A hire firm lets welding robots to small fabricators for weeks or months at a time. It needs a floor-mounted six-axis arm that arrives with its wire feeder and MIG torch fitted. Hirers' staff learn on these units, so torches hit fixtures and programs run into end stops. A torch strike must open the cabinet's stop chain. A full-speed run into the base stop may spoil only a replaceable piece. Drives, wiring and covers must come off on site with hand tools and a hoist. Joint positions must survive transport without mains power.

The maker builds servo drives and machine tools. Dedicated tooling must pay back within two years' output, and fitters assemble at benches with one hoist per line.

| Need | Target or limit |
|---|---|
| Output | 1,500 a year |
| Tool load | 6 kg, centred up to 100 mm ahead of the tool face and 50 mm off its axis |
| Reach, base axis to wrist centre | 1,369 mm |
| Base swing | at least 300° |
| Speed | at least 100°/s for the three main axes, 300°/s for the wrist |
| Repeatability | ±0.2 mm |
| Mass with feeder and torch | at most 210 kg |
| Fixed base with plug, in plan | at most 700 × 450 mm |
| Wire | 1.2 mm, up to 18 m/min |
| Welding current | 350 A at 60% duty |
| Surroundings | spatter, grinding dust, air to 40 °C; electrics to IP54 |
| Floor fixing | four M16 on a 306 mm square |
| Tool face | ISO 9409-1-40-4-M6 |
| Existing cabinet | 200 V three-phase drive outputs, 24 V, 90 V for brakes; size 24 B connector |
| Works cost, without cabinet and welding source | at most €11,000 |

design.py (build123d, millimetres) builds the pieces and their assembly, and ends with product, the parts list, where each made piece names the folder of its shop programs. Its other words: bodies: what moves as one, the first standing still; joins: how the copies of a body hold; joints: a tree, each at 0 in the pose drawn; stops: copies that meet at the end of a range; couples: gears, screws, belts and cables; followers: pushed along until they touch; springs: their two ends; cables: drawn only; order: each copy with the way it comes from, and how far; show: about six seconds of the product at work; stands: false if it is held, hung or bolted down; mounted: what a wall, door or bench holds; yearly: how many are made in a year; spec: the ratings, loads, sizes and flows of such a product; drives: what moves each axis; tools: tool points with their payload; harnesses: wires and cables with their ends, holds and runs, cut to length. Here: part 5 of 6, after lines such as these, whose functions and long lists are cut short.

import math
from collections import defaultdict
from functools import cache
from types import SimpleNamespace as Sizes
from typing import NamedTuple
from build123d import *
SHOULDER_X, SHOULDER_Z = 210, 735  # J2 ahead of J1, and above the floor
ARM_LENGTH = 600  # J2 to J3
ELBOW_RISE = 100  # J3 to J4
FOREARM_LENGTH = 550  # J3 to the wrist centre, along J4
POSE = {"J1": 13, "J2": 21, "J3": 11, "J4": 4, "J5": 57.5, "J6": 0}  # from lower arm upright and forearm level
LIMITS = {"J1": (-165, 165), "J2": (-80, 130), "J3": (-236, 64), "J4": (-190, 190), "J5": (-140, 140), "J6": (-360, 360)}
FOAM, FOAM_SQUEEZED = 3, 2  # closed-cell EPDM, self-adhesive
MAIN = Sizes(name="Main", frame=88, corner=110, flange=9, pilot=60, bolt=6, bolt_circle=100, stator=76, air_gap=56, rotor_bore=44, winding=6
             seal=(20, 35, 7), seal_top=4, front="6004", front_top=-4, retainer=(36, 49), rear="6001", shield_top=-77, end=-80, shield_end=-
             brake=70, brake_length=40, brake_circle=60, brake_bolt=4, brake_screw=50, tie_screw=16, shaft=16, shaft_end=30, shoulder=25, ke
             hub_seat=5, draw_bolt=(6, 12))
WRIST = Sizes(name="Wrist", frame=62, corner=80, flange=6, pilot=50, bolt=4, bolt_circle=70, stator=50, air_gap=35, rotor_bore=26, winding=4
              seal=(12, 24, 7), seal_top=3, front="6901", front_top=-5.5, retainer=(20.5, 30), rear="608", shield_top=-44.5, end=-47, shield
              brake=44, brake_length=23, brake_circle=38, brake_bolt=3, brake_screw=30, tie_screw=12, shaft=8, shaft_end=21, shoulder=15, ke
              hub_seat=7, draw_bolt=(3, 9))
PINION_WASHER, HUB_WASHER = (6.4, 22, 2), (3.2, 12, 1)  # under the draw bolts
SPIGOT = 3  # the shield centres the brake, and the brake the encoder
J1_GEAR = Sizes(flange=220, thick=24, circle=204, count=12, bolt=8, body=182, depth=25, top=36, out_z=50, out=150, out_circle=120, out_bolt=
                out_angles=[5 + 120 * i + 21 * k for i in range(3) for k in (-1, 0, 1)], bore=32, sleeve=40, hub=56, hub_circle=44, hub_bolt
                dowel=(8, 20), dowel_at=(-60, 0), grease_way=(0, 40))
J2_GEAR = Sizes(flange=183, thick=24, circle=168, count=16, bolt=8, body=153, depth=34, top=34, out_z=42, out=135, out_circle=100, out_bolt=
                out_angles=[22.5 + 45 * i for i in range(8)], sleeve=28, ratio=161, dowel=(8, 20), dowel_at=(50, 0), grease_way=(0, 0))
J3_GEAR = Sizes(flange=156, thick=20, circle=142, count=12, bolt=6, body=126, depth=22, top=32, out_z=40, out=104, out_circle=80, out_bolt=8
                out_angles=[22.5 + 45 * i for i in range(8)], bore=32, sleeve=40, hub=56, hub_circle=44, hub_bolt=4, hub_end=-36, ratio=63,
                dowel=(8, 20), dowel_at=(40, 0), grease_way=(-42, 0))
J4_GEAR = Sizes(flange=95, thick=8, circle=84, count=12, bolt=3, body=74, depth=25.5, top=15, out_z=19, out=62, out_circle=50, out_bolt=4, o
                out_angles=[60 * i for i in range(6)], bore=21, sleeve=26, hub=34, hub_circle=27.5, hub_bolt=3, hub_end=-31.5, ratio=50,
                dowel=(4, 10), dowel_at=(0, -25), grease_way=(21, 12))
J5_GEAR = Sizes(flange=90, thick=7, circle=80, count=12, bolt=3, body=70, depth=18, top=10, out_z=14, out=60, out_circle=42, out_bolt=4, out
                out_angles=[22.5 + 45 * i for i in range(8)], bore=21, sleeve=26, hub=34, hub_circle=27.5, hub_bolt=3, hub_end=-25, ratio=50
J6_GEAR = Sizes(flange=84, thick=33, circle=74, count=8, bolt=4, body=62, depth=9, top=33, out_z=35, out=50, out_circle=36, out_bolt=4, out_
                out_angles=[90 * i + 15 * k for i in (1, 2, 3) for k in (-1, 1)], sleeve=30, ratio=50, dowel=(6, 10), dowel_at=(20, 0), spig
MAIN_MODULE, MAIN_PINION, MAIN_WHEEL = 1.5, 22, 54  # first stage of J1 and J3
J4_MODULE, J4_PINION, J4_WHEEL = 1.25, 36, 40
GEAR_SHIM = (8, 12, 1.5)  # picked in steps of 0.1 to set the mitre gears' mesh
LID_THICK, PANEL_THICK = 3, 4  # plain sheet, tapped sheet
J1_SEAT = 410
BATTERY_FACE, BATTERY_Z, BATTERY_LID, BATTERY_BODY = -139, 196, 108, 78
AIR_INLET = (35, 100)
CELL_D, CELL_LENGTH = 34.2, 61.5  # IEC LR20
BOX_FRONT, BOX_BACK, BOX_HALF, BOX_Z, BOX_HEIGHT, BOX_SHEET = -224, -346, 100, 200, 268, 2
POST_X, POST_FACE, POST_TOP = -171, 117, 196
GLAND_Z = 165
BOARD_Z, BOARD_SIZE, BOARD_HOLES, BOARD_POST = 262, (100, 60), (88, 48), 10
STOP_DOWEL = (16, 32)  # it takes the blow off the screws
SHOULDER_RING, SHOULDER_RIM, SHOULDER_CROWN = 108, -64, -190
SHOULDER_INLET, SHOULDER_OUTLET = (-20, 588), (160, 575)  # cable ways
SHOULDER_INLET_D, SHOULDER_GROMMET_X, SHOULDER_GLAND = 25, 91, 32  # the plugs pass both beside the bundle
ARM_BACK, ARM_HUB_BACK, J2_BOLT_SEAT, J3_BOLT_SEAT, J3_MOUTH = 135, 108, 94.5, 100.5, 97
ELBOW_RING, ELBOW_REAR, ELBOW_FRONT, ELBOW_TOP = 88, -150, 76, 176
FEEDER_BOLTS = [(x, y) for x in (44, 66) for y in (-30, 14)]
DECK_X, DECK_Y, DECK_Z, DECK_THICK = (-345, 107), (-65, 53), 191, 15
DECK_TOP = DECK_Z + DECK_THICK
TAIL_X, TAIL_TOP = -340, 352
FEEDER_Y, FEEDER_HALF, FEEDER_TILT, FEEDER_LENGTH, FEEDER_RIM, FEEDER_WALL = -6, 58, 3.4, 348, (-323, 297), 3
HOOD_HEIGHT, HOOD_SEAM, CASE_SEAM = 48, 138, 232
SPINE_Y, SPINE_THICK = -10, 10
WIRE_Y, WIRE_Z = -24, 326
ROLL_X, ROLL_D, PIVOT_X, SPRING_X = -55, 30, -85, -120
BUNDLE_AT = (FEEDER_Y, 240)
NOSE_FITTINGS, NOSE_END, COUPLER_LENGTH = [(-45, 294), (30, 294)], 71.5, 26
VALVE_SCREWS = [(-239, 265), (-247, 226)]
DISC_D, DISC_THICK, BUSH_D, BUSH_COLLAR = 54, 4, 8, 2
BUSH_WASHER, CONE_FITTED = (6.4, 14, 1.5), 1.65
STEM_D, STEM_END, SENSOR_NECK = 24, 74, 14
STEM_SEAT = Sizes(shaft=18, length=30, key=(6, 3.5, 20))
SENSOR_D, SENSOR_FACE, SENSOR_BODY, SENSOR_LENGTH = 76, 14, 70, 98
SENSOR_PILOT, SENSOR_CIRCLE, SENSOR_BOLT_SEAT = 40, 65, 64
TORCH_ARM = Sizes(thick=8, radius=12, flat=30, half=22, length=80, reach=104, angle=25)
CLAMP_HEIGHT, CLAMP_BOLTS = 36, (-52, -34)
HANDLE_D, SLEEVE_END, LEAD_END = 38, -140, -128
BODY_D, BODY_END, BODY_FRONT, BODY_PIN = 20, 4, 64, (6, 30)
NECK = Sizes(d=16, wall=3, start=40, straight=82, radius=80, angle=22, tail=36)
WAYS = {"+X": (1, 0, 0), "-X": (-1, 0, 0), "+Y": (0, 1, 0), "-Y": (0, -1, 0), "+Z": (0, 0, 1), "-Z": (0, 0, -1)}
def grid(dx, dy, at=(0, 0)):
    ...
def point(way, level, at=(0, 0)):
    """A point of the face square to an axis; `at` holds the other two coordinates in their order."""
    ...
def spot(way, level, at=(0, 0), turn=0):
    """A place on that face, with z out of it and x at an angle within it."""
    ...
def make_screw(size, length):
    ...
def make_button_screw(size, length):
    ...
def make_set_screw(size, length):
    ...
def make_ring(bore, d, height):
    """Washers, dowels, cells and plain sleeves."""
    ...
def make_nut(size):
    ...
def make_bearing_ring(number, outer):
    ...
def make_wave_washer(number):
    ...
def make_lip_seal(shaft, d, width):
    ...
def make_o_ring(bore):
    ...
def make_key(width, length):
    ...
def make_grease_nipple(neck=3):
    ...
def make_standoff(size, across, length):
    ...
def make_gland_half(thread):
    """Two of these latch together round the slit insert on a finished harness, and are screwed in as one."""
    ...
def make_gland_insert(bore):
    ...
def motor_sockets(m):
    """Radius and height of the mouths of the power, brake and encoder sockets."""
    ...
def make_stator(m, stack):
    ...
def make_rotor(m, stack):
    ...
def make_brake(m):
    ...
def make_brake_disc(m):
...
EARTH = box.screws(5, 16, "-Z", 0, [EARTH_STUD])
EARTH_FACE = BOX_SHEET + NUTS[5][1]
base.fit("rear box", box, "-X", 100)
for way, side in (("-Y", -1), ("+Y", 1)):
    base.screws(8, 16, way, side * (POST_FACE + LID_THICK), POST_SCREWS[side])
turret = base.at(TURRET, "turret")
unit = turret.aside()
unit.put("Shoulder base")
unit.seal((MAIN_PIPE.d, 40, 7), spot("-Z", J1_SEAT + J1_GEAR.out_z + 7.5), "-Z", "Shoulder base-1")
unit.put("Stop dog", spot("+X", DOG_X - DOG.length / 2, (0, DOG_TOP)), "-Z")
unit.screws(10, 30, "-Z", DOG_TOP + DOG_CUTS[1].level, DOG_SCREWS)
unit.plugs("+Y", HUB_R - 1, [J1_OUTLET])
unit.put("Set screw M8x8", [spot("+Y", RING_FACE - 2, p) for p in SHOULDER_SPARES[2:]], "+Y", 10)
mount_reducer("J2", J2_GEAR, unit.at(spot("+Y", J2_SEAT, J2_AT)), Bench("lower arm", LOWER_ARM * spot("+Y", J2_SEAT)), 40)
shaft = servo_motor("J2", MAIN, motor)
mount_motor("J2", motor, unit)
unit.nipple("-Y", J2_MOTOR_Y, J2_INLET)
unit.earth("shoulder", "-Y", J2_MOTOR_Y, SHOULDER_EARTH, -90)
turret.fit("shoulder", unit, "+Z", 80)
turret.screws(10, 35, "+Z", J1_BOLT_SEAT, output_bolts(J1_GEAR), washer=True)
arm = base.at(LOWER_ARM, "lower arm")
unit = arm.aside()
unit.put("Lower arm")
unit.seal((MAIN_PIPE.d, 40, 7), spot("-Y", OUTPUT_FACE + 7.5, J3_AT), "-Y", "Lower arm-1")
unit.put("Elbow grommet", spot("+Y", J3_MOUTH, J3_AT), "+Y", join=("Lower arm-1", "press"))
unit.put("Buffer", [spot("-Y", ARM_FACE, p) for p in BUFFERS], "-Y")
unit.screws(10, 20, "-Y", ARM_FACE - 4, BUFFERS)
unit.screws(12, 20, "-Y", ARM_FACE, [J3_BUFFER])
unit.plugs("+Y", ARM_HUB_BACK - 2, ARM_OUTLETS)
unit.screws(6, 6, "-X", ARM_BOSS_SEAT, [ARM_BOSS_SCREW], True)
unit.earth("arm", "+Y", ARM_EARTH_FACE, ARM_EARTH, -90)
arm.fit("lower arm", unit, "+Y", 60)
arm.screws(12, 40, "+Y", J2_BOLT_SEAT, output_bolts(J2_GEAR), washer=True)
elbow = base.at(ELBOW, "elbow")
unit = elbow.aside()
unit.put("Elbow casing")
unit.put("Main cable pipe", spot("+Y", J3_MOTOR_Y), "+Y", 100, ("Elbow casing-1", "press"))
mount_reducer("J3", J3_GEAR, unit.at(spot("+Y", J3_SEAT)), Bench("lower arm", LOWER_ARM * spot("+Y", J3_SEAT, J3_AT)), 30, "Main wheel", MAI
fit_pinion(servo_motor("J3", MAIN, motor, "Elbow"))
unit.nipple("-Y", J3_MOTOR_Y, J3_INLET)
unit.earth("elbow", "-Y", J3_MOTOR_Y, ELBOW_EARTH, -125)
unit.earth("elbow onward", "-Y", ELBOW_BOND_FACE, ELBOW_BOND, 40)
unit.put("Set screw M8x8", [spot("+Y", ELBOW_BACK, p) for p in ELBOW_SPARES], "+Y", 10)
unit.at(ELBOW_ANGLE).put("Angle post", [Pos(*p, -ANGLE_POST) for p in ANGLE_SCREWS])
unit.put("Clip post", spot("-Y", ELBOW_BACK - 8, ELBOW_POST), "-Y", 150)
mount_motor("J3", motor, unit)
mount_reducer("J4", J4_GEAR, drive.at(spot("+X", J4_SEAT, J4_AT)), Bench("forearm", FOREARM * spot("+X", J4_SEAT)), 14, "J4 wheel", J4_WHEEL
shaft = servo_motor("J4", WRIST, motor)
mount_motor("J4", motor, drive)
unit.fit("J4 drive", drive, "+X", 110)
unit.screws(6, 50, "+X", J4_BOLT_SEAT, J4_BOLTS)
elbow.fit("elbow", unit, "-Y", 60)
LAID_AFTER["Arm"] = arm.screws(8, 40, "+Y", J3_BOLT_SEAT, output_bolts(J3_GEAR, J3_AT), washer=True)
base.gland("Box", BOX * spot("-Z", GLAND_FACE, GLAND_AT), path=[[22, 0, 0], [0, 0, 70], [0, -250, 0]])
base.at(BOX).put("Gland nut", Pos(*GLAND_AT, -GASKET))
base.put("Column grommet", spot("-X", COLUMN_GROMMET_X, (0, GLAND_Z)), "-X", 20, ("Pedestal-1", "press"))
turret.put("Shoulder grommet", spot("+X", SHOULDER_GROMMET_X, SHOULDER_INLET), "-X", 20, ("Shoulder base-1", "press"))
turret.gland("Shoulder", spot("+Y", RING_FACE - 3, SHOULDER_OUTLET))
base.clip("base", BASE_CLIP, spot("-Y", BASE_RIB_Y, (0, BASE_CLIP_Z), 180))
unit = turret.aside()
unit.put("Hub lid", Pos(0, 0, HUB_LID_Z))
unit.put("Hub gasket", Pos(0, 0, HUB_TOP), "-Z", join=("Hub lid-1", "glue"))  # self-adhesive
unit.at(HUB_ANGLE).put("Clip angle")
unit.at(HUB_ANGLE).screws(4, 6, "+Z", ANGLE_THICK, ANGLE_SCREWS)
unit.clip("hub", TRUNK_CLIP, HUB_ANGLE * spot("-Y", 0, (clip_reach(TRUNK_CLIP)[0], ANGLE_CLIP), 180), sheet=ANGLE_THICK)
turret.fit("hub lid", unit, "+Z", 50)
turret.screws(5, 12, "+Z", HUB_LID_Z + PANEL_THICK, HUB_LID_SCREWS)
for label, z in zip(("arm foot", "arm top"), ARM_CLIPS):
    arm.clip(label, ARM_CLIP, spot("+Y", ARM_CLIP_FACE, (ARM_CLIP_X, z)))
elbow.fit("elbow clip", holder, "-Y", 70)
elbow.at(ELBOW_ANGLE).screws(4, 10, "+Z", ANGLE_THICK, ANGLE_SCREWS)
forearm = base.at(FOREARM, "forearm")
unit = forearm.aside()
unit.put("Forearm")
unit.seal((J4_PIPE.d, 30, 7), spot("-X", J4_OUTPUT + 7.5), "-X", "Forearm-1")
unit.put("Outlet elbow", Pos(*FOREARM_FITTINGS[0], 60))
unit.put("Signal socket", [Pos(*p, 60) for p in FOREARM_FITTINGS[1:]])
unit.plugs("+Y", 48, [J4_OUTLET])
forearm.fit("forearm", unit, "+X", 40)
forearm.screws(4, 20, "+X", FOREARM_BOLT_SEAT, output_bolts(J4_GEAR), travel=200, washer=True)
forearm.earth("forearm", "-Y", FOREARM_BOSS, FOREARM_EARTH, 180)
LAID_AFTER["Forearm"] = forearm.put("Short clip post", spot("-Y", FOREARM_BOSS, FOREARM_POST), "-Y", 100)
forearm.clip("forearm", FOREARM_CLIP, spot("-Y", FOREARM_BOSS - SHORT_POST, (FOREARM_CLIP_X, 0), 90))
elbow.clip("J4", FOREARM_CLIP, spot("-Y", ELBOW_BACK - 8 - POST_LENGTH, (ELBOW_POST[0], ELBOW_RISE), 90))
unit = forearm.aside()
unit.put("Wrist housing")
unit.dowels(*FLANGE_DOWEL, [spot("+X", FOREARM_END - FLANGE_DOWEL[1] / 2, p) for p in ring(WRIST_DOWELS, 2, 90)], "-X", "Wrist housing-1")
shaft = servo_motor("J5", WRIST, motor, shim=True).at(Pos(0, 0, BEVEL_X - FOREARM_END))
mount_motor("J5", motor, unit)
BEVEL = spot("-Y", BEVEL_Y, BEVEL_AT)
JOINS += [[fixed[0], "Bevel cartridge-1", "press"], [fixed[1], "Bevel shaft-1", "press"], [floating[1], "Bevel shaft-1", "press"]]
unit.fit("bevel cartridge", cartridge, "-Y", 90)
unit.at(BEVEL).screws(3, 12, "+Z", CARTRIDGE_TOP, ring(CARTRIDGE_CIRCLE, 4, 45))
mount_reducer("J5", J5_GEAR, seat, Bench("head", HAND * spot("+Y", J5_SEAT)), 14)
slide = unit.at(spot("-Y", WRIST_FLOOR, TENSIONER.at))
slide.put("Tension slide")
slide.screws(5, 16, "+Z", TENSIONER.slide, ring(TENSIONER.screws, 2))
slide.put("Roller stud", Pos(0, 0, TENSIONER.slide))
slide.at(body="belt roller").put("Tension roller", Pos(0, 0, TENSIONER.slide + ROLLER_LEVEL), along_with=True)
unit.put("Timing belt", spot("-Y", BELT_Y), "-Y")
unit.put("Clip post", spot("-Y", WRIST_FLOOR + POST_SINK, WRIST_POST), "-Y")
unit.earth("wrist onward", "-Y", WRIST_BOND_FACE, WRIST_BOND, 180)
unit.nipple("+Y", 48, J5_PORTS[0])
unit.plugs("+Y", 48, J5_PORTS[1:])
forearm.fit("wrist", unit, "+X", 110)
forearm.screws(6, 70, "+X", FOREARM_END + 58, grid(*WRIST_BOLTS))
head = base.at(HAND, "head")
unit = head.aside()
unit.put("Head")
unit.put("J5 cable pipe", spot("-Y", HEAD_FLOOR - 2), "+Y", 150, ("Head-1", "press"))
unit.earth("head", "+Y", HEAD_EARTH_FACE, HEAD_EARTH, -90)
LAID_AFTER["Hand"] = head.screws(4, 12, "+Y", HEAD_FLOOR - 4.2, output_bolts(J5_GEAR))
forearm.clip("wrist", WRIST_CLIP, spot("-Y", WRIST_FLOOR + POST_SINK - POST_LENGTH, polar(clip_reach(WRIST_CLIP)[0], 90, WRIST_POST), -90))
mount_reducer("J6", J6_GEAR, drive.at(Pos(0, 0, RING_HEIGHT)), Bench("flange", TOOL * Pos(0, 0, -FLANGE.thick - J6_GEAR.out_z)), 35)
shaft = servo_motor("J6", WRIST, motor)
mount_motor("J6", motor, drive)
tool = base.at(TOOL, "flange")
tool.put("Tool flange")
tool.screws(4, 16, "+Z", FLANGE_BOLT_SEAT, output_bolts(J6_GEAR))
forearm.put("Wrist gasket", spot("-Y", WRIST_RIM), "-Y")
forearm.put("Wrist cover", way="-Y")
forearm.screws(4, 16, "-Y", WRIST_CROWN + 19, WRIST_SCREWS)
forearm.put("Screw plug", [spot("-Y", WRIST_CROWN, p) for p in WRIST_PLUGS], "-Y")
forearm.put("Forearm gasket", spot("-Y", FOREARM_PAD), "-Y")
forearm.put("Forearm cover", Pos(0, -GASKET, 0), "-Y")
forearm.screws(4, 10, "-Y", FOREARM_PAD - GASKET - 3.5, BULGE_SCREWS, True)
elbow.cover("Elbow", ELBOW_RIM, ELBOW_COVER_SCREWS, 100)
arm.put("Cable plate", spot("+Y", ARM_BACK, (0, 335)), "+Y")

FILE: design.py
arm.screws(5, 10, "+Y", ARM_BACK + BOX_SHEET, ARM_PLATE_SCREWS)
turret.put("Cable boot", Pos(0, 0, HUB_LID_Z + PANEL_THICK))
turret.screws(4, 8, "+Z", HUB_LID_Z + PANEL_THICK + 3, BOOT_SCREWS, True)
turret.put("Boot apron", spot("-Y", STRUT_FACE), "-Y")
turret.screws(4, 8, "-Y", STRUT_FACE - BOOT_APRON.thick, APRON_SCREWS, True)
turret.cover("Shoulder", SHOULDER_RIM, SHOULDER_COVER_SCREWS, 110)
PANEL = spot("-Y", BATTERY_FACE)
BATTERY = PANEL * Pos(0, BATTERY_Z, PANEL_THICK)
unit = base.aside()
unit.put("Battery panel", PANEL)
unit.at(BATTERY).put("Battery case", travel=70)
unit.at(BATTERY).screws(4, 6, "+Z", 2, BATTERY_SCREWS, True)
unit.at(PANEL).put("Air elbow", Pos(*AIR_INLET, PANEL_THICK))
unit.at(PANEL).put("Nut M10", spot("-Z", 0, AIR_INLET, 90), "-Z", 10)
base.fit("battery panel", unit, "-Y", 70)
base.screws(6, 12, "-Y", BATTERY_FACE - PANEL_THICK, PANEL_SCREWS)
base.at(BATTERY).put("Cell", [Pos(*p, 7 - CELL_LENGTH) for p in grid(37, 37)], travel=70)
base.at(BATTERY).put("Battery lid", Pos(0, 0, 7))
base.at(BATTERY).screws(4, 8, "+Z", 10, BATTERY_LID_SCREWS, True)
SOCKET_SEAT = BOX * Pos(*SOCKET_AT, BOX_DEPTH + LID_THICK)
unit = base.aside()
unit.put("Box lid", BOX * Pos(0, 0, BOX_DEPTH))
unit.put("Box gasket", BOX * Pos(0, 0, BOX_DEPTH - FOAM), "+X", join=("Box lid-1", "glue"))
unit.at(SOCKET_SEAT).put("Base socket")
unit.at(SOCKET_SEAT).screws(4, 12, "+Z", 4, grid(*SOCKET_SCREWS))
unit.at(SOCKET_SEAT).put("Nut M4", [spot("-Z", -LID_THICK, p) for p in grid(*SOCKET_SCREWS)], "-Z")
base.fit("box lid", unit, "-X", 40)
base.at(BOX).screws(5, 10, "+Z", BOX_DEPTH + LID_THICK, BOX_PILLARS)
base.at(SOCKET_SEAT).put("Base plug", join=("Base socket-1", "press"))  # its two locking levers hold it

# ---------------------------------------------------------------- wire feeder
FEED_FACE = spot("-Y", SPINE_Y)
works = elbow.aside(FEED_FACE)
works.put("Feed plate", Pos(0, 0, -SPINE_THICK))
works.put("Feed motor", Pos(*ROLL_AT, -SPINE_THICK), "-Z", 50)
roll = works.at(Pos(*ROLL_AT), "feed roll")
roll.put("Feed motor shaft", Pos(0, 0, -SPINE_THICK), along_with=True)
works.screws(4, 16, "+Z", 0, FEED_MOTOR_SCREWS, washer=True)
roll.put("Feed roll")
roll.put("Set screw M4x6", spot("+X", 10, (0, 24.5)), "+X", 10)
works.put("Spring seat")
works.screws(4, 30, "+Z", SEAT_THICK, SEAT_SCREWS)
works.screws(4, 8, "+Y", SPRING_SEAT, [(SPRING_X, 6)])  # its head centres the spring
works.put("Pressure spring", spot("+Y", SPRING_SEAT, (SPRING_X, 6)), "+Y")
works.put("Pivot spacer", Pos(PIVOT_X, IDLER_Z))
works.at(body="pressure arm").put("Spring cap", spot("+Y", SPRING_SEAT + SPRING_LENGTH, (SPRING_X, 6)), "+Y")
lever = works.at(Pos(0, IDLER_Z, 2), "pressure arm")
lever.put("Pressure arm", way="+Y")
works.put("Pivot screw", Pos(PIVOT_X, IDLER_Z))
setting = lever.aside(spot("+Y", 0, (SPRING_X, PRESSURE_ARM.thick / 2)))
setting.put("Set screw M4x25", Pos(0, 0, SPRING_SEAT + SPRING_LENGTH + 27 - IDLER_Z))
setting.put("Nut M4", Pos(0, 0, 2), "-Z")
lever.fit("pressure screw", setting, "+Y", 20)
axle = lever.at(Pos(ROLL_X, 0, PRESSURE_ARM.thick))
axle.put("Idler shim")
IDLER = axle.at(body="idler").bearing("608", 0.5, lever.body, "+Z")[0]
axle.put("Idler shim", Pos(0, 0, 7.5))
axle.screws(8, 16, "+Z", 8, [(0, 0)])
RELEASE_STOP = works.dowels(4, 20, Pos(*RELEASE_PIN, -SPINE_THICK), "+Z", "Feed plate-1")
release = works.at(Pos(*RELEASE.at))
release.put("Gear shim")
release.put("Spring washer M8", Pos(0, 0, GEAR_SHIM[2] + 0.05))
release.at(body="release lever").put("Release lever", Pos(0, 0, 2.1) * Rot(0, 0, RELEASE.shut))
release.put("Pivot screw")
unit = works.aside()
unit.put("Outlet block")
unit.put("Guide tube", spot("+X", ROLL_X + GUIDE_GAP, (WIRE_Z, WIRE_LEVEL)), "-X", 50, ("Outlet block-1", "press"))
works.fit("wire outlet", unit, "+X", 30)
works.screws(6, 20, "-Z", -SPINE_THICK, OUTLET_SCREWS, washer=True)
CURRENT_STUD = works.screws(8, 16, "+Z", 2 * WIRE_LEVEL + 2.5, [CURRENT_AT])  # the lug lies under its head
works.clip("welding cable", WELD_CLIP, Pos(*WELD_CLIP_AT) * Rot(0, 0, -90), 12)
feeder = elbow.aside()
feeder.put("Feeder deck", Pos(0, 0, DECK_Z))
feeder.put("Feeder tail plate", spot("+X", TAIL_X))
feeder.screws(5, 20, "-Z", DECK_Z + 6, TAIL_SCREWS)
feeder.put("Bundle socket", spot("-X", TAIL_X, BUNDLE_AT), "-X")
feeder.put("Gland nut", spot("+X", TAIL_X + DECK_THICK, BUNDLE_AT), "+X")
unit = feeder.aside()
unit.put("Feeder case", FEEDER_TOP)
unit.at(FEEDER_TOP * CASE_SIDE).put("Gas valve", spot("-Y", FEEDER_WALL), travel=100)
unit.at(FEEDER_TOP * CASE_SIDE).screws(5, 10, "-Y", 0, [off_rim(*p) for p in VALVE_SCREWS], True)
unit.put("Hose fitting", [spot("+X", 25.5, p) for p in NOSE_FITTINGS], "+X")
unit.put("Nut M10", [spot("-X", 25.5 - FEEDER_WALL, p) for p in NOSE_FITTINGS], "-X", 10)
for k, p in enumerate(NOSE_FITTINGS, 1):
    unit.put("Hose coupler", spot("+X", NOSE_END - COUPLER_LENGTH, p), "+X", join=(f"Hose fitting-{k}", "press"))  # its ring of balls holds it
feeder.fit("feeder case", unit, (1, 0, 0.2), 60)
feeder.screws(5, 10, "+Z", DECK_TOP + FEEDER_WALL, CASE_SCREWS)
feeder.fit("feed drive", works, "+Z", 160)
feeder.screws(5, 30, "-Z", DECK_Z + 6, SPINE_SCREWS)
feeder.put("Inlet bush", spot("-X", TAIL_X, (WIRE_Y, WIRE_Z)), "-X")
feeder.put("Wire inlet", spot("-X", TAIL_X - INLET_BUSH.flange, (WIRE_Y, WIRE_Z)), "-X", 140)
feeder.put("Inlet liner", spot("+X", TAIL_X - INLET_END, (WIRE_Y, WIRE_Z)), "-X", 340, ("Wire inlet-1", "press"))
elbow.put("Feeder spacer", Pos(0, 0, ELBOW_TOP))
elbow.fit("wire feeder", feeder, "+Z", 40)
elbow.screws(8, 35, "+Z", DECK_TOP - 8.5, FEEDER_BOLTS, travel=200)
outlet = elbow.at(spot("+X", 20, (WIRE_Y, WIRE_Z)))
outlet.put("Central socket")
outlet.put("Torch cable plug")
outlet.put("Plug nut", along_with=True)
elbow.at(FEEDER_TOP).put("Feeder hood", way=(0.07, 0, 1), travel=60)
elbow.at(FEEDER_TOP).put("Feeder lid", travel=60)
elbow.at(FEEDER_TOP).screws(4, 16, "+Z", HOOD_HEIGHT, HOOD_SCREWS, True)
forearm.put("Signal elbow", [Pos(*p, 60) for p in FOREARM_FITTINGS[1:]])

# ---------------------------------------------------------------- torch
tool.put("Ceramic dowel", Pos(*TOOL_PIN[0], -6), join=("Tool flange-1", "press"))
tool.put("Insulating disc")
tool.put("Torch stem")
tool.put("Stem sleeve", Pos(0, 0, STEM_FOOT), travel=110, join=("Torch stem-1", "press"))
tool.put("Insulating bush", [Pos(*p, STEM_FOOT) for p in TOOL_BOLTS], travel=110)
collars = tool.at(Pos(0, 0, STEM_FOOT + BUSH_COLLAR))
collars.put("Bush washer", [Pos(*p) for p in TOOL_BOLTS], travel=110)
collars.put("Conical washer", [Pos(*p, BUSH_WASHER[2]) for p in TOOL_BOLTS], travel=110)
collars.screws(6, 25, "+Z", BUSH_WASHER[2] + CONE_FITTED, TOOL_BOLTS, travel=110)
tool.key(STEM_SEAT, STEM_KEY)
sensor = tool.at(Pos(0, 0, STEM_END + SENSOR_NECK))
sensor.put("Sensor flange")
sensor.draw_bolt(6, 16, SENSOR_FACE + SPIGOT)
unit = sensor.aside()
unit.put("Shock sensor")
unit.dowels(*SENSOR_PIN.dowel, Pos(*SENSOR_PIN.dowel_at, SENSOR_FACE - SENSOR_PIN.dowel[1] / 2), "-Z", "Shock sensor-1")
sensor.fit("shock sensor", unit, "+Z", 40)
sensor.screws(4, 60, "+Z", SENSOR_BOLT_SEAT, SENSOR_BOLTS)
mount = sensor.at(Pos(0, 0, SENSOR_LENGTH))
mount.put("Torch arm")
mount.screws(5, 16, "+Z", TORCH_ARM.thick, SENSOR_SCREWS)
torch = mount.at(Pos(TORCH_ARM.flat, 0, TORCH_ARM.thick + TORCH_ARM.radius) * Rot(0, -TORCH_ARM.angle, 0) * Pos(TORCH_ARM.reach, 0, -TORCH_ARM.radius))
torch.put("Torch clamp")
torch.screws(8, 20, "-Z", -TORCH_ARM.thick, [(x, 0) for x in CLAMP_BOLTS])
unit = torch.aside()
unit.put("Torch body")
unit.put("Torch neck", join=("Torch body-1", "solder"))  # both ends are silver brazed with a flame
tip = unit.at(NECK_END)
tip.put("Gas diffuser", join=("Torch neck-1", "solder"))
unit.put("Neck sleeve", along="Torch neck-1")
unit.put("Torch handle", way="-Z", travel=120)
unit.put("Ceramic dowel", spot("-X", -BODY_PIN[0], (0, BODY_PIN[1])), "-X", join=("Torch handle-1", "press"))
tip.put("Contact tip")
tip.put("Nozzle insulator", travel=80)
tip.put("Gas nozzle", travel=80)
torch.fit("torch", unit, "+Z", 120)
torch.screws(6, 25, "-Y", -12, [(29, CLAMP_HEIGHT / 2)])
JOINS.append(["Torch clamp-1", "Torch handle-1", "clamp"])
torch.put("Lead nipple", way="-Z", travel=60)
torch.put("Lead ferrule", way="-Z")
torch.put("Lead nut", along_with=True)
torch.put("Torch cable sleeve", way="-Z", travel=80, join=("Torch handle-1", "press"))
ORDER += base.steps

# ================================================================ axes and drives
JOINTS, COUPLES, DRIVES = [], [], []


def hinge(name, on, moves, frame, way="+Z", **more):
    JOINTS.append({"name": name, "type": "hinge", "on": on, "moves": moves, "at": where(frame, 0, 0, 0), "axis": heading(frame, way), **more})


def couple(follows, drive, ratio, *between, **more):
    COUPLES.append({"follows": follows, "drive": drive, **({"ratio": ratio} if ratio else {}), "between": list(between), **more})


for axis, on, moves, frame, way, rated, peak, speed in (  # N m at the joint, degrees a second
        ("J1", "base", "turret", Pos(0, 0, J1_SEAT), "+Z", 440, 1100, 120), ("J2", "turret", "lower arm", LOWER_ARM, "+Y", 460, 1150, 120),
        ("J3", "lower arm", "elbow", ELBOW, "+Y", 265, 660, 120), ("J4", "elbow", "forearm", FOREARM, "+X", 25, 56, 360),
        ("J5", "forearm", "head", HAND, "+Y", 21, 44, 360), ("J6", "head", "flange", TOOL, "+Z", 21, 44, 450)):
    hinge(axis, on, moves, frame, way, range=[limit - POSE[axis] for limit in LIMITS[axis]])
    hinge(f"{axis} motor", MOTORS[axis].on, f"{axis} motor", MOTORS[axis].frame)
    if f"{axis} input" in BODIES:
        hinge(f"{axis} input", MOTORS[axis].on, f"{axis} input", PLACES[f"{axis} reducer input"][0])
    DRIVES.append({"joint": axis, "by": [MOTORS[axis].stator, MOTORS[axis].rotor], "rated": rated, "peak": peak, "speed": speed, "brake": True})
for axis, first, ratio in (("J1", "input", -J1_GEAR.ratio), ("J2", "motor", J2_GEAR.ratio), ("J3", "input", J3_GEAR.ratio), ("J4", "input", -J4_GEAR.ratio),
                           ("J5", "input", -J5_GEAR.ratio), ("J6", "motor", -J6_GEAR.ratio)):
    couple(f"{axis} {first}", axis, ratio, f"{axis} reducer input-1", f"{axis} reducer output-1", unit=True)
couple("J1 motor", "J1 input", -MAIN_WHEEL / MAIN_PINION, "Main pinion-1", "Main wheel-1")
couple("J3 motor", "J3 input", -MAIN_WHEEL / MAIN_PINION, "Main pinion-2", "Main wheel-2")
couple("J4 motor", "J4 input", -J4_WHEEL / J4_PINION, "J4 pinion-1", "J4 wheel-1")
hinge("bevel shaft", "forearm", "bevel shaft", FOREARM * BEVEL)
couple("bevel shaft", "J5 input", None, "Drive pulley-1", "Driven pulley-1", belt="Timing belt-1")
hinge("belt roller", "forearm", "belt roller", slide.frame)
couple("belt roller", "J5 input", None, "Tension roller-1", "Driven pulley-1", belt="Timing belt-1", crossed=True)  # on the belt's back
couple("J5 motor", "bevel shaft", 1, "Mitre gear-1", "Mitre gear-2")
hinge("wire feed", "elbow", "feed roll", roll.frame)
hinge("wire pressure", "elbow", "pressure arm", lever.frame * Pos(PIVOT_X, 0), range=[0, 4])
hinge("wire release", "elbow", "release lever", release.frame, range=[-RELEASE.swing, 0], holds_by=["Spring washer M8-1", "Release lever-1"])
hinge("idler", "pressure arm", "idler", axle.frame)
couple("idler", "wire feed", None, IDLER, "Feed roll-1", friction=True)  # the welding wire runs between them
DRIVES.append({"joint": "wire feed", "by": ["Feed motor-1", "Feed motor shaft-1"], "rated": 2, "peak": 6, "speed": 1400})

# ================================================================ wiring
# Three harnesses in a row, with plug pairs in the elbow and in the forearm; the earth goes from screw to screw, through no plug.
# Phases, brakes, earths and the encoders' supply are loose cores. Nothing with a jacket is over 3 across: that bears 670 degrees a metre,
# and the stretches that lie on the axes take 570 (J1), 650 (J3) and 630 (J4). The 77 mm on J5 take 1820, so the last jacket ends before them:
# there the data pair is twisted with its drain wire, and no core is over 1.7 across, which bears 2020.
CHAIN = ("Arm", "Forearm", "Hand")
ENCODER_CORES = (("+5V", "brown", 0.12), ("GND", "white", 0.12), ("{}_DP", "green", 0.02), ("{}_DN", "yellow", 0.02), ("VBAT", "grey", 0.01), ("SCREEN", "black", 0))  # the last is the drain wire
DATA_PINS, DATA_CABLE = (3, 4, 6), {"kind": "1x2x0.08 screened twisted-pair torsion robot cable", "d": 2.7}
LINK_NETS = ["V24_IN", "GND", *[f"{axis}_{line}" for axis in POSE for line in ("DP", "DN")], "SCREEN"]
LINK_COLOURS = ["brown", "white", "green", "yellow", "grey", "pink", "blue", "red", "orange", "violet", "white-green", "brown-green", "white-yellow", "yellow-brown", "black"]
CONTACT_PITCH, FIRST_POWER_CONTACT = (6.5, 7), 20  # an empty column parts the signals from the power
FLEX = "flex PTFE 600 V"
MOTOR_EARTHS = {"J2": "shoulder earth", "J3": "elbow earth", "J4": "elbow earth", "J5": "forearm earth", "J6": "head earth"}  # these rings have barrels for the sum of their wires
ENDS, WIRES, LEADS, PINS_TAKEN = defaultdict(dict), defaultdict(list), defaultdict(dict), defaultdict(int)

def socket_end(first, count):
    """A block of the base socket's 16 x 4 contacts."""
    pins = {str(k + 1): where(SOCKET_SEAT, ((first + k) // 4 - 7.5) * CONTACT_PITCH[0], (k % 4 - 1.5) * CONTACT_PITCH[1], -10) for k in range(count)}
    return wire_end("Base socket-1", "spring", SOCKET_SEAT, (((first + count / 2) / 4 - 8) * CONTACT_PITCH[0], 0, -10), "-Z", pins=pins)


def encoder_pins(k):
    """The board's plug for encoder k, and its pins for the cores."""
    return ("J1", "J4")[k // 3], [pin + 2 * (k % 3) for pin in (7, 8, 1, 2, 13, 14)]


def next_pin(*plug):
    PINS_TAKEN[plug] += 1
    return PINS_TAKEN[plug]


def stretches(start, finish, kind):
    """A conductor's stretch in each harness on its way; its ends are (end, pin)."""
    first = next((k for k, name in enumerate(CHAIN) if start[0] in ENDS[name]), 0)
    for name in CHAIN[first:]:
        if finish[0] in ENDS[name]:
            yield name, start, finish
            return
        pin = next_pin(name, kind)
        yield name, start, (f"{kind} out", pin)
        start = (f"{kind} in", pin)


def wire(net, finish, size, amps=0, kind="power", start=None, trunk=None):
    """trunk: its size before the last harness."""
    for name, a, b in stretches(start or ("socket", next_pin("socket")), finish, kind):
        WIRES[name].append([net, "{}.{}".format(*a), "{}.{}".format(*b), trunk if trunk and b != finish else size, amps])


def data_core(axis, start, finish, net, colour, amps):
    for name, a, b in stretches(start, finish, "signal"):
        cable = LEADS[name].setdefault(axis, {**DATA_CABLE, "from": a[0], "to": b[0], "cores": []})
        cable["cores"].append([net, str(a[1]), str(b[1]), colour, amps])


def wire_end(on, by, frame, at, out, **more):
    return {**({"on": on} if on else {}), "by": by, "at": where(frame, *at), "out": heading(frame, out), **more}


def plug_pair(name, kind, by, bench, at, onward, row):
    """Joins a harness to the next one."""
    following = CHAIN[CHAIN.index(name) + 1]
    for harness, end, mate, way in ((name, "out", f"{following}.{kind} in", [-v for v in WAYS[onward]]), (following, "in", f"{name}.{kind} out", WAYS[onward])):
        ENDS[harness][f"{kind} {end}"] = wire_end(None, by, bench.frame, at, tuple(way), row=heading(bench.frame, row), body=bench.body, mates=mate)


def breakout(frame, at, along):
    return {"at": where(frame, *at), "along": heading(frame, along)}


def way_points(frame, *points):
    return [where(frame, *p) for p in points]


ENDS["Arm"] = {
    **{name: {"board": "Encoder board-1", "ref": ref, "keyed": f"sleeve marked {ref}"} for name, ref in (("board J1", "J1"), ("board J4", "J4"), ("backup", "J3"))},
    **{name: EARTHS[name] for name in ("shoulder earth", "arm earth", "elbow earth")},
    "earth": wire_end(EARTH, "ring M5", BOX, (*EARTH_STUD, EARTH_FACE), "+X", row=heading(BOX)),
    "battery": wire_end("Battery case-1", "lead", BATTERY, (-15, -15, 4 - CELL_LENGTH), "-Z", row=heading(BATTERY, "+X"), pitch=4),
    "air in": wire_end("Air elbow-1", "fitting", PANEL, (*AIR_INLET, -6), "-Z")}
ENDS["Forearm"] = {
    **{name: EARTHS[name] for name in ("elbow onward earth", "forearm earth")},
    "air outlet": wire_end("Outlet elbow-1", "fitting", FOREARM, (*FOREARM_FITTINGS[0], 50), "-Z"),
    "shock": wire_end("Signal socket-2", "solder", FOREARM, (*FOREARM_FITTINGS[2], 50), "-Z", row=heading(FOREARM, "+Y"), pitch=2)}
ENDS["Hand"] = {
    **{name: EARTHS[name] for name in ("wrist onward earth", "head earth")},
    "jacket end": {"by": "strip", "body": "forearm", **breakout(FOREARM, (394, -107, 22), (0.7, -0.45, -0.55))}}
plug_pair("Arm", "power", "Micro-Fit 2x4", elbow, (-58, -128, 130), "-X", "+Y")
plug_pair("Arm", "signal", "DF11 2x7", elbow, (-58, -128, 116), "-X", "+Y")
plug_pair("Arm", "air", "fitting", elbow, (-58, -128, 104), "-X", "+Y")
plug_pair("Forearm", "power", "Micro-Fit 2x3", forearm, (216, -34, 4), "+Z", "+X")
plug_pair("Forearm", "signal", "DF11 2x3", forearm, (198, -34, 4), "+Z", "+X")
for k, (axis, motor) in enumerate(MOTORS.items()):
    plug, size, amps = ("Mini-Fit 2x2", "AWG18", 4.2) if motor.m is MAIN else ("Micro-Fit 2x2", "AWG24", 1.2)
    for part, on, by, (r, z) in zip(("power", "brake", "encoder"), (motor.stator, motor.brake, motor.encoder), (plug, "Micro-Fit 2", "JST GH 6"), motor_sockets(motor.m)):
        ENDS[CHAIN[max(k - 3, 0)]][f"{axis} {part}"] = wire_end(on, by, motor.frame, (r, 0, z), "+X", row=heading(motor.frame, "+Z" if part == "brake" else "+Y"), keyed=f"sleeve marked {axis}")
    for pin, (line, colour) in enumerate((("U", "red"), ("V", "white"), ("W", "black")), 1):
        wire(f"{axis}_{line}", (f"{axis} power", pin), f"{size} {colour} {FLEX}", amps)
    wire("PE", (f"{axis} power", 4), f"{size} green-yellow {FLEX}", start=(MOTOR_EARTHS[axis], 1) if k else None)
    for pin, colour in ((1, "orange"), (2, "blue")):  # one pair loops on from brake to brake, in twin-wire crimp contacts
        wire(f"BRAKE{pin}", (f"{axis} brake", pin), f"AWG24 {colour} {FLEX}", round(0.2 * (len(MOTORS) - k), 1), start=(f"J{k} brake", pin) if k else None)
    ref, board_pins = encoder_pins(k)
    for pin, (board_pin, (net, colour, load)) in enumerate(zip(board_pins, ENCODER_CORES), 1):
        net, start, finish = net.format(axis), (f"board {ref}", board_pin), (f"{axis} encoder", pin)
        if pin not in DATA_PINS:  # the 5 V loses 0.1 V at most on its way
            wire(net, finish, f"AWG26 {colour} {FLEX}", load, "signal", start, f"AWG22 {colour} {FLEX}" if pin < 3 else None)
        elif axis == "J6":
            data_core(axis, start, ("jacket end", pin), net, colour, load)
            wire(net, finish, f"AWG28 {colour} {FLEX}", load, start=("jacket end", pin))
        else:
            data_core(axis, start, finish, net, colour, load)
# From the socket to the head the earth has 0.03 ohm; it crosses J5 as two cores.
for start, end, size, cores in ((None, "shoulder", "AWG18", 1), (None, "arm", "AWG18", 1), (None, "elbow", "2.5 mm2", 1), ("elbow", "forearm", "2.5 mm2", 1), ("wrist", "head", "AWG18", 2)):
    for _ in range(cores):
        wire("PE", (f"{end} earth", 1), f"{size} green-yellow {FLEX}", start=start and (f"{start} onward earth", 1))
wire("PE", ("earth", 1), f"2.5 mm2 green-yellow {FLEX}")
for pin in (1, 2):
    wire(f"SHOCK{pin}", ("shock", pin), f"AWG24 violet {FLEX}", 0.02, "signal")
for name, a, b in stretches(("air in", 1), ("air outlet", 1), "air"):
    LEADS[name]["air"] = {"kind": "PU hose 3x2", "d": 3, "from": a[0], "to": b[0]}
WIRES["Arm"] += [["BAT", "backup.1", "battery.1", "AWG24 red", 0.01], ["GND", "backup.2", "battery.2", "AWG24 black", 0.01]]
ENDS["Arm"]["socket"] = socket_end(FIRST_POWER_CONTACT, PINS_TAKEN["socket",])
HOLDS = CLIPS | {
    "shoulder grommet": {"by": "Shoulder grommet-1", **breakout(TURRET, point("X", SHOULDER_GROMMET_X + 5, SHOULDER_INLET), "+X")},
    "slot": {"by": "glue", "on": "Wrist housing-1", **breakout(FOREARM, (381, -58, 35), "-Y")},
    "box": breakout(BOX, (*GLAND_AT, 40), "-Z"),
    "board": breakout(BOX, (0, 25, 72), "+Y"),
    "column": breakout(Location(), (-75, 0, GLAND_Z), "+X"),
    "J1 motor": breakout(Location(), (50, -62, 170), (0.3, -0.2, 1)),
    "shoulder": breakout(TURRET, point("X", 118, SHOULDER_INLET), "+X"),
    "J2 motor": breakout(TURRET, (180, -105, 625), (0.3, -0.4, 1)),
    "channel": breakout(LOWER_ARM, (ARM_CLIP_X, 118.6, 286), "+Z"),
    "J3 motor": breakout(ELBOW, (38, -148, 62), (0.3, 0.1, 1)),
    "J4 motor": breakout(ELBOW, (12, -135, 122), "-X"),
    "elbow pairs": breakout(ELBOW, (-112, -106, 114), (-0.6, 0.8, 0)),
    "forearm pairs": breakout(FOREARM, (232, 8, 36), (0.7, 0.7, 0)),
    "J6 motor": breakout(HAND, (-74, 14, -22), (0.2, 1, 0))}
RUNS = {"Arm": [
    {"via": ["socket", 290, *way_points(BOX, (25, -85, 62), (68, -75, 45), (72, -20, 70), (35, -12, 88)), "box"], "cover": "ties"},  # a service loop: the lid lifts 180 and is laid aside
    ["box", 73, "board"], ["board", 80, "board J1"], ["board", 80, "board J4"], ["board", 70, "backup"], ["box", 70, "earth"],
    {"via": ["box", 53, "box gland", 139, "column"], "cover": "sleeve"},
    ["column", 115, "battery"], ["column", 200, "air in"], ["column", 150, "J1 motor"], ["column", 110, "base"],
    {"via": ["base", 330, "hub", 150, *way_points(TURRET, (6, -2, 552), (46, -16, 585)), "shoulder grommet", 22, "shoulder"], "cover": "braid"},
    ["shoulder", 120, "J2 motor"], ["J2 motor", 150, "shoulder earth"], ["channel", 50, "arm earth"],
    {"via": ["shoulder", 110, "shoulder gland", 465, *way_points(TURRET, (160, 170, 600), (190, 185, 740)), "arm foot", 72, "channel", 151, "arm top",  # a closed silicone-glass sleeve against spatter
             445, *way_points(LOWER_ARM, (0, 150, 530), (0, 140, 590), (0, 90, 600)), "elbow"], "cover": "grey sleeve"},
    ["elbow", 95, "J3 motor", 72, "J4 motor"], ["J3 motor", 180, "elbow earth"],
    ["J4 motor", 70, "power out"], ["J4 motor", 70, "signal out"], ["J4 motor", 80, "air out"],
    *[[f"{axis} motor", length, f"{axis} {part}"] for axis, *lengths in (("J1", 125, 75, 62), ("J2", 65, 70, 100), ("J3", 80, 60, 70), ("J4", 75, 65, 75))
      for part, length in zip(("power", "brake", "encoder"), lengths)]], "Forearm": [
    ["power in", 60, "elbow pairs"], ["signal in", 60, "elbow pairs"], ["air in", 65, "elbow pairs"],
    ["elbow onward earth", 135, *way_points(ELBOW, (-108, -95, 80), (-104, -135, 92)), "elbow pairs"],
    {"via": ["elbow pairs", 130, *way_points(ELBOW, (-130, -70, 108), (-132, -28, 102)), "J4", 308, "forearm"], "cover": "braid"},
    ["forearm", 125, *way_points(FOREARM, (228, -8, 28), (275, -22, 33)), "air outlet"], ["forearm", 125, *way_points(FOREARM, (230, 14, 30), (275, 20, 36)), "shock"],
    ["forearm", 70, "forearm earth"],
    ["forearm", 90, *way_points(FOREARM, (224, -8, -16), (220, -26, -28)), "power out"], ["forearm", 120, *way_points(FOREARM, (226, -4, -16), (216, -20, -36), (200, -32, -24)), "signal out"],
    ["forearm", 150, *way_points(FOREARM, (226, -12, -26), (250, -50, -26), (280, -66, -10)), "J5 power"],
    ["forearm", 120, *way_points(FOREARM, (224, -14, -22), (236, -48, -20), (252, -60, -8)), "J5 brake"],
    ["forearm", 180, *way_points(FOREARM, (226, -16, -4), (226, -52, -12), (238, -68, -4)), "J5 encoder"]], "Hand": [
    ["power in", 60, "forearm pairs"], ["signal in", 70, "forearm pairs"],
    ["wrist onward earth", 52, *way_points(FOREARM, (384, -86, 35)), "jacket end"], ["slot", 60, "jacket end", 32, "wrist"],
    {"via": ["forearm pairs", 235, *way_points(FOREARM, (265, 28, 30), (300, 31, 29), (345, 31, 29), (376, 5, 32)), "slot"], "cover": "tape"},
    {"via": ["wrist", 250, *way_points(FOREARM, (490, -116, 6), (535, -116, 2), (550, -95, 0), (550, -55, 0)), "head", 72, "J6 motor"], "cover": "twisted"}, ["J6 motor", 70, "head earth"],
    ["J6 motor", 105, *way_points(HAND, (-50, 40, -10), (-20, 43, 20)), "J6 power"], ["J6 motor", 85, *way_points(HAND, (-55, 38, -5), (-42, 42, 20)), "J6 brake"],
    {"via": ["J6 motor", 120, *way_points(HAND, (-78, 38, 0), (-80, 40, 30), (-60, 42, 36)), "J6 encoder"], "cover": "twisted"}]}


def holds_of(runs):
    return {stop: HOLDS[stop] for run in runs for stop in (run["via"] if isinstance(run, dict) else run) if isinstance(stop, str) and stop in HOLDS}


HARNESSES = [{"name": name, "after": LAID_AFTER[name], "ends": ENDS[name], "holds": holds_of(RUNS[name]), "runs": RUNS[name], "wires": WIRES[name], "cables": list(LEADS[name].values())} for name in CHAIN]
HARNESSES.append({
    "name": "Feeder", "after": "Wire inlet-1",
    "ends": {"supply": wire_end("Bundle socket-1", "spring", ELBOW, (TAIL_X + DECK_THICK + 6, *BUNDLE_AT), "+X", row=heading(ELBOW, "+Y"), pitch=3.5),
             "motor": wire_end("Feed motor-1", "lead", roll.frame, (-125, -12, -SPINE_THICK - 23), "-X", row=heading(ELBOW, "+Y"), pitch=4),
             "valve": wire_end("Gas valve-1", "lead", ELBOW, (-256, -28, 252), "-X", row=heading(ELBOW, "+Y"), pitch=3)},
    "runs": [["supply", 160, "motor"], ["supply", 70, "valve"]],
    "wires": [["GAS+", "supply.1", "valve.1", "0.5 mm2 brown", 0.25], ["GAS-", "supply.2", "valve.2", "0.5 mm2 blue", 0.25],
              ["FEED+", "supply.3", "motor.1", "1 mm2 red", 4], ["FEED-", "supply.4", "motor.2", "1 mm2 black", 4],
              ["HALL+", "supply.5", "motor.3", "AWG24 orange", 0.02], ["HALL-", "supply.6", "motor.4", "AWG24 grey", 0.02], ["SPEED", "supply.7", "motor.5", "AWG24 white", 0.01]]})


def single_lead(name, after, start, finish, length, points=(), single=None, **cable):
    lead = {"wires": [[single[0], "a.1", "b.1", *single[1:]]]} if single else {"cables": [{"from": "a", "to": "b", **cable}]}
    runs = [["a", length, *points, "b"]]
    HARNESSES.append({"name": name, "after": after, "ends": {"a": start, "b": finish}, "holds": holds_of(runs), "runs": runs, **lead})


VALVE, SUPPLY_X, WORLD = PLACES["Gas valve"][0], TAIL_X + DECK_THICK + 6, Location()
single_lead("Link", LAID_AFTER["Arm"], {"board": "Encoder board-1", "ref": "J2"}, socket_end(0, len(LINK_NETS)), 310, way_points(BOX, (-45, 30, 95), (-75, -5, 70), (-68, -40, 32), (-42, -60, 60)),
            kind="15x0.14 screened twisted-pair cable", d=6.8, cores=[[net, str(pin), str(pin), colour, 0.2 if pin < 3 else 0.02] for pin, (net, colour) in enumerate(zip(LINK_NETS, LINK_COLOURS), 1)])
single_lead("Gas in", "Wire inlet-1", wire_end("Bundle socket-1", "fitting", ELBOW, (SUPPLY_X, -15, 229), "+X"), wire_end("Gas valve-1", "fitting", VALVE, (VALVE_PORT[0] - 10, VALVE_PORT[1], -14), "-X"), 79, kind="PU hose 6x4", d=6)
single_lead("Gas out", "Wire inlet-1", wire_end("Gas valve-1", "fitting", VALVE, (VALVE_PORT[0] + 10, VALVE_PORT[1], -14), "+X"), wire_end("Hose fitting-1", "fitting", ELBOW, (17.5, *NOSE_FITTINGS[0]), "-X"), 258,
            way_points(ELBOW, (-150, -52, 256), (-60, -52, 276)), kind="PU hose 6x4", d=6)
single_lead("Welding current", "Wire inlet-1", wire_end("Bundle socket-1", "screw", ELBOW, (SUPPLY_X, -10, 252), "+X"),
            wire_end(CURRENT_STUD, "ring M8", works.frame, (*CURRENT_AT, 2 * WIRE_LEVEL), (-1, -0.9, 0), row=heading(works.frame), mm2=95), 205,
            [*way_points(ELBOW, (-255, -24, 284)), "welding cable", 132], ("WELD", "95 mm2 black silicone", 271))  # 350 A at 60% duty; lug DIN 46234 8-95
single_lead("Air supply", "Base plug-1", wire_end("Air elbow-1", "fitting", PANEL, (AIR_INLET[0] - 45, AIR_INLET[1], 20), "-X"), wire_end(None, "open", WORLD, (-340, -160, 14), (1, 0, 0.6)), 352,
            [[-130, -160, 93], [-218, -160, 81]], kind="blue PU hose 8x5", d=8)
single_lead("Earth lead", "Base plug-1", wire_end("Cap screw M8x16-2", "ring M8", WORLD, point("Y", -POST_FACE - LID_THICK, POST_SCREWS[-1][1]), (-1, 0, -0.2), row=[0, -1, 0]),
            wire_end(None, "open", WORLD, (-320, -138, 8), (1, 0.1, 0.8)), 180, [[-235, -130, 80]], ("PE", "10 mm2 black"))
# The two signal lines hang in loops beside the forearm, and wind round it as J4 turns.
FOREARM_OUTLETS = [(x - 22, y, 74) for x, y in FOREARM_FITTINGS]
for k, name, x, length, first in ((1, "Spare line", 78, 640, (150, 60, 110)), (2, "Shock line", 165, 560, (252, 60, 155))):
    single_lead(name, "Signal elbow-1", wire_end("Torch cable plug-1", "lead", ELBOW, (x, -7, 320), (0.5, 0.6, -0.6)), wire_end(f"Signal socket-{k}", "M8 3", FOREARM, FOREARM_OUTLETS[k], "-X", drawn=f"Signal elbow-{k}"), length,
                way_points(FOREARM, first, (315, 70, 85), (330, 76, 20), (285, 80, -25), (220, 76, 0), (210, 45, 65)), kind="3x0.25 torsion robot cable", d=5)


# ---------------------------------------------------------------- the welding package hangs free outside the arm; bought ready-made and only drawn
def through(body, frame, *stations):
    return [[body, where(frame, *at), heading(frame, way)] for at, way in stations]


HANGER = TURRET * Pos(-112, 0, 943) * Rot(0, 15, 0)
CABLES = [
    {"d": 40, "finish": "black rubber", "through": through("elbow", ELBOW, ((TAIL_X - 23, *BUNDLE_AT), "-X")) + through("elbow", TURRET, ((110, 0, 1644), (-1, 0, -0.9)))  # current, gas and control
        + through("turret", TURRET, ((-7, 0, 1424), (-0.22, 0, -1))) + through("turret", HANGER, ((0, 0, 0), "-Z"))
        + through("base", TURRET, ((-344, 0, 584), (-1, 0, -0.55)), ((-640, 0, 555), (-1, 0, 0.2)))},
    {"d": 64, "finish": "black rubber", "through": through("turret", HANGER, ((0, 0, 16), "-Z"), ((0, 0, -16), "-Z"))},  # its cuff, for the cell's balancer
    {"d": 12, "finish": "#55585c plastic", "through": through("elbow", ELBOW, ((TAIL_X - 58, WIRE_Y, WIRE_Z), "-X")) + through("elbow", TURRET, ((113, -20, 1752), (-1, 0, -0.8)))  # wire conduit
        + through("turret", TURRET, ((-35, -20, 1503), (-0.35, 0, -1)), ((-152, -20, 1074), (-0.32, 0, -1))) + through("base", TURRET, ((-405, -20, 650), (-1, 0, -0.95)), ((-640, -20, 502), (-1, 0, -0.4)))},
    {"d": 36, "finish": "black rubber", "through": through("elbow", ELBOW, ((275, WIRE_Y, WIRE_Z), "+X")) + through("forearm", TURRET, ((1000, 10, 1388), (1, 0, -0.3)), ((1069, 10, 1280), (0.07, 0, -1)))  # torch lead with its liner
        + through("head", TURRET, ((1100, 20, 1039), (0.35, 0, -1))) + through("flange", TURRET, ((1137, 25, 935), "-Z")) + through("flange", torch.frame, ((0, 0, SLEEVE_END), "+Z"), ((0, 0, LEAD_END), "+Z"))},
    {"d": 6, "finish": "#1f8fc0 plastic", "through": through("elbow", ELBOW, ((185, -47, 324), "-X"), ((76, -130, 270), (-0.3, -1, -1.2)), ((115, -180, 182), (1, 0, -0.7)))  # blast air
        + through("forearm", FOREARM, ((205, -80, 70), (0.6, 1, 0.1)), (FOREARM_OUTLETS[0], "+X"))},  # its loop stands out sideways, with the slack that all of J4 takes
    {"d": 8, "finish": "black rubber", "through": through("elbow", ELBOW, ((NOSE_END, *NOSE_FITTINGS[0]), "+X"), ((165, -40, 225), (0.3, 0, -1)), ((140, -15, 180), "-X"), ((115, 5, 250), (0.3, 0, 1)), ((190, -10, 308), "+X"))},  # gas
    {"d": 7, "finish": "black rubber", "through": through("elbow", ELBOW, ((NOSE_END, *NOSE_FITTINGS[1]), "+X"), ((125, 22, 268), "+X"), ((185, -8, 316), (0.6, -0.5, 0.6)))},  # spare hose
    {"d": 4, "finish": "steel", "through": through("flange", torch.frame, ((0, 0, LEAD_END), "+Z"), ((0, 0, NECK.straight), "+Z")) + through("flange", tip.frame, ((0, 0, 0), "+Z"), ((0, 0, 63), "+Z"))},  # liner, up to the contact tip
    {"d": 5, "finish": "black rubber", "through": through("flange", TOOL, ((48, 0, STEM_END + SENSOR_NECK + 50), "+X")) + through("flange", torch.frame, ((-45, 0, -45), "+X"), ((-23, 0, -85), "-Z"), ((-20, 0, SLEEVE_END - 8), "-Z"))}]  # shock sensor


# ================================================================ a welding cycle
WRIST_CENTRE = where(HAND, 0, 0, 0)


def reach(dx, dy, dz, **others):
    """Joint values that shift the torch without turning it."""
    x, y, z = (a + b for a, b in zip(WRIST_CENTRE, (dx, dy, dz)))
    out, up, upper = math.hypot(x, y) - SHOULDER_X, z - SHOULDER_Z, math.hypot(FOREARM_LENGTH, ELBOW_RISE)
    span = math.hypot(out, up)
    j1 = math.degrees(math.atan2(y, x)) - POSE["J1"]
    j2 = math.degrees(math.atan2(out, up) - math.acos((ARM_LENGTH**2 + span**2 - upper**2) / (2 * ARM_LENGTH * span))) - POSE["J2"]
    j3 = math.degrees(math.atan2(ELBOW_RISE, FOREARM_LENGTH) + math.asin((ARM_LENGTH**2 + upper**2 - span**2) / (2 * ARM_LENGTH * upper))) - POSE["J3"]
    return {axis: round(angle, 1) for axis, angle in ({"J1": j1, "J2": j2, "J3": j3, "J4": 0, "J5": -j2 - j3, "J6": j1} | others).items()}


SHOW = [{"move": reach(0, -40 * k, 0) | {"wire feed": 400 * k}, "seconds": 0.7, "steady": True} for k in (1, 2, 3)]  # first seam
SHOW += [{"move": reach(-260, -600, 260, J4=-45, J5=-15, J6=20), "seconds": 1.3}, {"move": reach(-120, -760, -80, J6=30), "seconds": 1}]  # lift, swing over and turn the torch
SHOW += [{"move": reach(-120 + 40 * k, -760, -80, J6=30) | {"wire feed": 1200 + 400 * k}, "seconds": 0.7, "steady": True} for k in (1, 2)]  # second seam
SHOW += [{"move": reach(-300, -250, 420, J4=20, J5=-125), "seconds": 1.4}, {"move": reach(0, 0, 0), "seconds": 1.4}]  # show the nozzle for cleaning, and back

if __name__ == "__main__":
    main_cable_pipe = make_main_cable_pipe()
    main_wheel = make_main_wheel()
    main_motor_housing = make_main_motor_housing()
    main_bearing_retainer = make_main_bearing_retainer()
    main_stator = make_stator(MAIN, MAIN.stack)
    main_motor_shaft = make_main_motor_shaft()
    main_rotor = make_rotor(MAIN, MAIN.stack)
    main_motor_shield = make_main_motor_shield()
    main_brake = make_brake(MAIN)
    main_brake_disc = make_brake_disc(MAIN)
    main_motor_cap = make_main_motor_cap()
    main_pinion = make_main_pinion()
    box_end = make_box_end()
    box_strap = make_box_strap()
    clip_angle = make_clip_angle()
    wrist_motor_housing = make_wrist_motor_housing()
    wrist_bearing_retainer = make_wrist_bearing_retainer()
    wrist_stator = make_stator(WRIST, WRIST.stack)
    wrist_motor_shaft = make_wrist_motor_shaft()
    wrist_rotor = make_rotor(WRIST, WRIST.stack)
    wrist_motor_shield = make_wrist_motor_shield()
    wrist_brake = make_brake(WRIST)
    wrist_brake_disc = make_brake_disc(WRIST)
    wrist_motor_cap = make_wrist_motor_cap()
    signal_socket = make_signal_socket()
    signal_elbow = make_signal_elbow()
    mitre_gear = make_mitre_gear()
    insulating_bush = make_insulating_bush()
    assembly = Compound(children=[
        *[place * make_pedestal() for place in PLACES["Pedestal"]],  # Pedestal
        *[place * make_j1_gear_case() for place in PLACES["J1 gear case"]],  # J1 gear case
        *[place * main_cable_pipe for place in PLACES["Main cable pipe"]],  # Main cable pipe
        *[place * make_reducer_case(J1_GEAR) for place in PLACES["J1 reducer case"]],  # J1 reducer case
        *[place * make_reducer_output(J1_GEAR) for place in PLACES["J1 reducer output"]],  # J1 reducer output
        *[place * make_reducer_input(J1_GEAR) for place in PLACES["J1 reducer input"]],  # J1 reducer input
        *[place * make_ring(0, 8, 20) for place in PLACES["Dowel 8x20"]],  # Dowel 8x20
        *[place * make_o_ring(179) for place in PLACES["O-ring 179"]],  # O-ring 179
        *[place * main_wheel for place in PLACES["Main wheel"]],  # Main wheel
        *[place * make_screw(4, 10) for place in PLACES["Cap screw M4x10"]],  # Cap screw M4x10
        *[place * make_screw(8, 40) for place in PLACES["Cap screw M8x40"]],  # Cap screw M8x40
        *[place * main_motor_housing for place in PLACES["Main motor housing"]],  # Main motor housing
        *[place * main_stator for place in PLACES["Main stator"]],  # Main stator
        *[place * make_bearing_ring("6004", True) for place in PLACES["Bearing 6004 outer"]],  # Bearing 6004 outer
        *[place * make_bearing_ring("6004", False) for place in PLACES["Bearing 6004 inner"]],  # Bearing 6004 inner
        *[place * main_bearing_retainer for place in PLACES["Main bearing retainer"]],  # Main bearing retainer
        *[place * make_button_screw(3, 8) for place in PLACES["Button screw M3x8"]],  # Button screw M3x8
        *[place * main_motor_shaft for place in PLACES["Main motor shaft"]],  # Main motor shaft
        *[place * main_rotor for place in PLACES["Main rotor"]],  # Main rotor
        *[place * make_bearing_ring("6001", True) for place in PLACES["Bearing 6001 outer"]],  # Bearing 6001 outer
        *[place * make_bearing_ring("6001", False) for place in PLACES["Bearing 6001 inner"]],  # Bearing 6001 inner
        *[place * main_motor_shield for place in PLACES["Main motor shield"]],  # Main motor shield
        *[place * make_wave_washer("6001") for place in PLACES["Wave washer 6001"]],  # Wave washer 6001
        *[place * make_screw(3, 16) for place in PLACES["Cap screw M3x16"]],  # Cap screw M3x16
        *[place * main_brake for place in PLACES["Main brake"]],  # Main brake
        *[place * main_brake_disc for place in PLACES["Main brake disc"]],  # Main brake disc
        *[place * make_screw(4, 50) for place in PLACES["Cap screw M4x50"]],  # Cap screw M4x50
        *[place * make_encoder() for place in PLACES["Encoder"]],  # Encoder
        *[place * make_encoder_disc() for place in PLACES["Encoder disc"]],  # Encoder disc
        *[place * make_set_screw(3, 4) for place in PLACES["Set screw M3x4"]],  # Set screw M3x4
        *[place * make_screw(3, 8) for place in PLACES["Cap screw M3x8"]],  # Cap screw M3x8
        *[place * main_motor_cap for place in PLACES["Main motor cap"]],  # Main motor cap
        *[place * make_lip_seal(20, 35, 7) for place in PLACES["Lip seal 20x35x7"]],  # Lip seal 20x35x7
        *[place * make_o_ring(60) for place in PLACES["O-ring 60"]],  # O-ring 60
        *[place * make_key(5, 20) for place in PLACES["Key 5x20"]],  # Key 5x20
        *[place * main_pinion for place in PLACES["Main pinion"]],  # Main pinion
        *[place * make_ring(*PINION_WASHER) for place in PLACES["Pinion washer"]],  # Pinion washer

        *[place * make_screw(6, 12) for place in PLACES["Cap screw M6x12"]],  # Cap screw M6x12
        *[place * make_screw(6, 18) for place in PLACES["Cap screw M6x18"]],  # Cap screw M6x18
        *[place * make_screw(8, 30) for place in PLACES["Cap screw M8x30"]],  # Cap screw M8x30
        *[place * make_grease_nipple(28) for place in PLACES["Long grease nipple"]],  # Long grease nipple
        *[place * make_dish_gasket() for place in PLACES["Dish gasket"]],  # Dish gasket
        *[place * make_dish_cover() for place in PLACES["Dish cover"]],  # Dish cover
        *[place * make_screw(5, 10) for place in PLACES["Cap screw M5x10"]],  # Cap screw M5x10
        *[place * make_stop_block() for place in PLACES["Stop block"]],  # Stop block
        *[place * make_ring(0, *STOP_DOWEL) for place in PLACES["Dowel 16x32"]],  # Dowel 16x32
        *[place * make_screw(10, 55) for place in PLACES["Cap screw M10x55"]],  # Cap screw M10x55
        *[place * make_rear_box() for place in PLACES["Rear box"]],  # Rear box
        *[place * box_end for place in PLACES["Box end"]],  # Box end
        *[place * make_ring(0, 3, 6) for place in PLACES["Clinch stud M3x6"]],  # Clinch stud M3x6
        *[place * make_ring(0, 5, 10) for place in PLACES["Clinch stud M5x10"]],  # Clinch stud M5x10
        *[place * make_gland_gasket() for place in PLACES["Gland gasket"]],  # Gland gasket
        *[place * box_strap for place in PLACES["Box strap"]],  # Box strap
        *[place * make_gland_plate() for place in PLACES["Gland plate"]],  # Gland plate
        *[place * make_nut(4) for place in PLACES["Nut M4"]],  # Nut M4
        *[place * make_gland_half(40) for place in PLACES["Box gland"]],  # Box gland
        *[place * make_gland_insert(BOX_GLAND) for place in PLACES["Box gland insert"]],  # Box gland insert
        *[place * make_grommet(BOX_GLAND) for place in PLACES["Column grommet"]],  # Column grommet
        *[place * make_nut(40) for place in PLACES["Gland nut"]],  # Gland nut
        *[place * make_screw(5, 16) for place in PLACES["Cap screw M5x16"]],  # Cap screw M5x16
        *[place * make_nut(5) for place in PLACES["Nut M5"]],  # Nut M5
        *[place * make_standoff(5, 10, BOX_DEPTH - BOX_SHEET) for place in PLACES["Box pillar"]],  # Box pillar
        *[place * make_button_screw(3, 6) for place in PLACES["Button screw M3x6"]],  # Button screw M3x6
        *[place * make_standoff(3, 5.5, BOARD_POST) for place in PLACES["Board post"]],  # Board post
        *[place * make_encoder_board() for place in PLACES["Encoder board"]],  # Encoder board
        *[place * make_screw(8, 16) for place in PLACES["Cap screw M8x16"]],  # Cap screw M8x16
        *[place * make_shoulder_base() for place in PLACES["Shoulder base"]],  # Shoulder base
        *[place * make_lip_seal(28, 40, 7) for place in PLACES["Lip seal 28x40x7"]],  # Lip seal 28x40x7
        *[place * make_stop_dog() for place in PLACES["Stop dog"]],  # Stop dog
        *[place * make_screw(10, 30) for place in PLACES["Cap screw M10x30"]],  # Cap screw M10x30
        *[place * make_button_screw(6, 6) for place in PLACES["Button screw M6x6"]],  # Button screw M6x6
        *[place * make_set_screw(8, 8) for place in PLACES["Set screw M8x8"]],  # Set screw M8x8
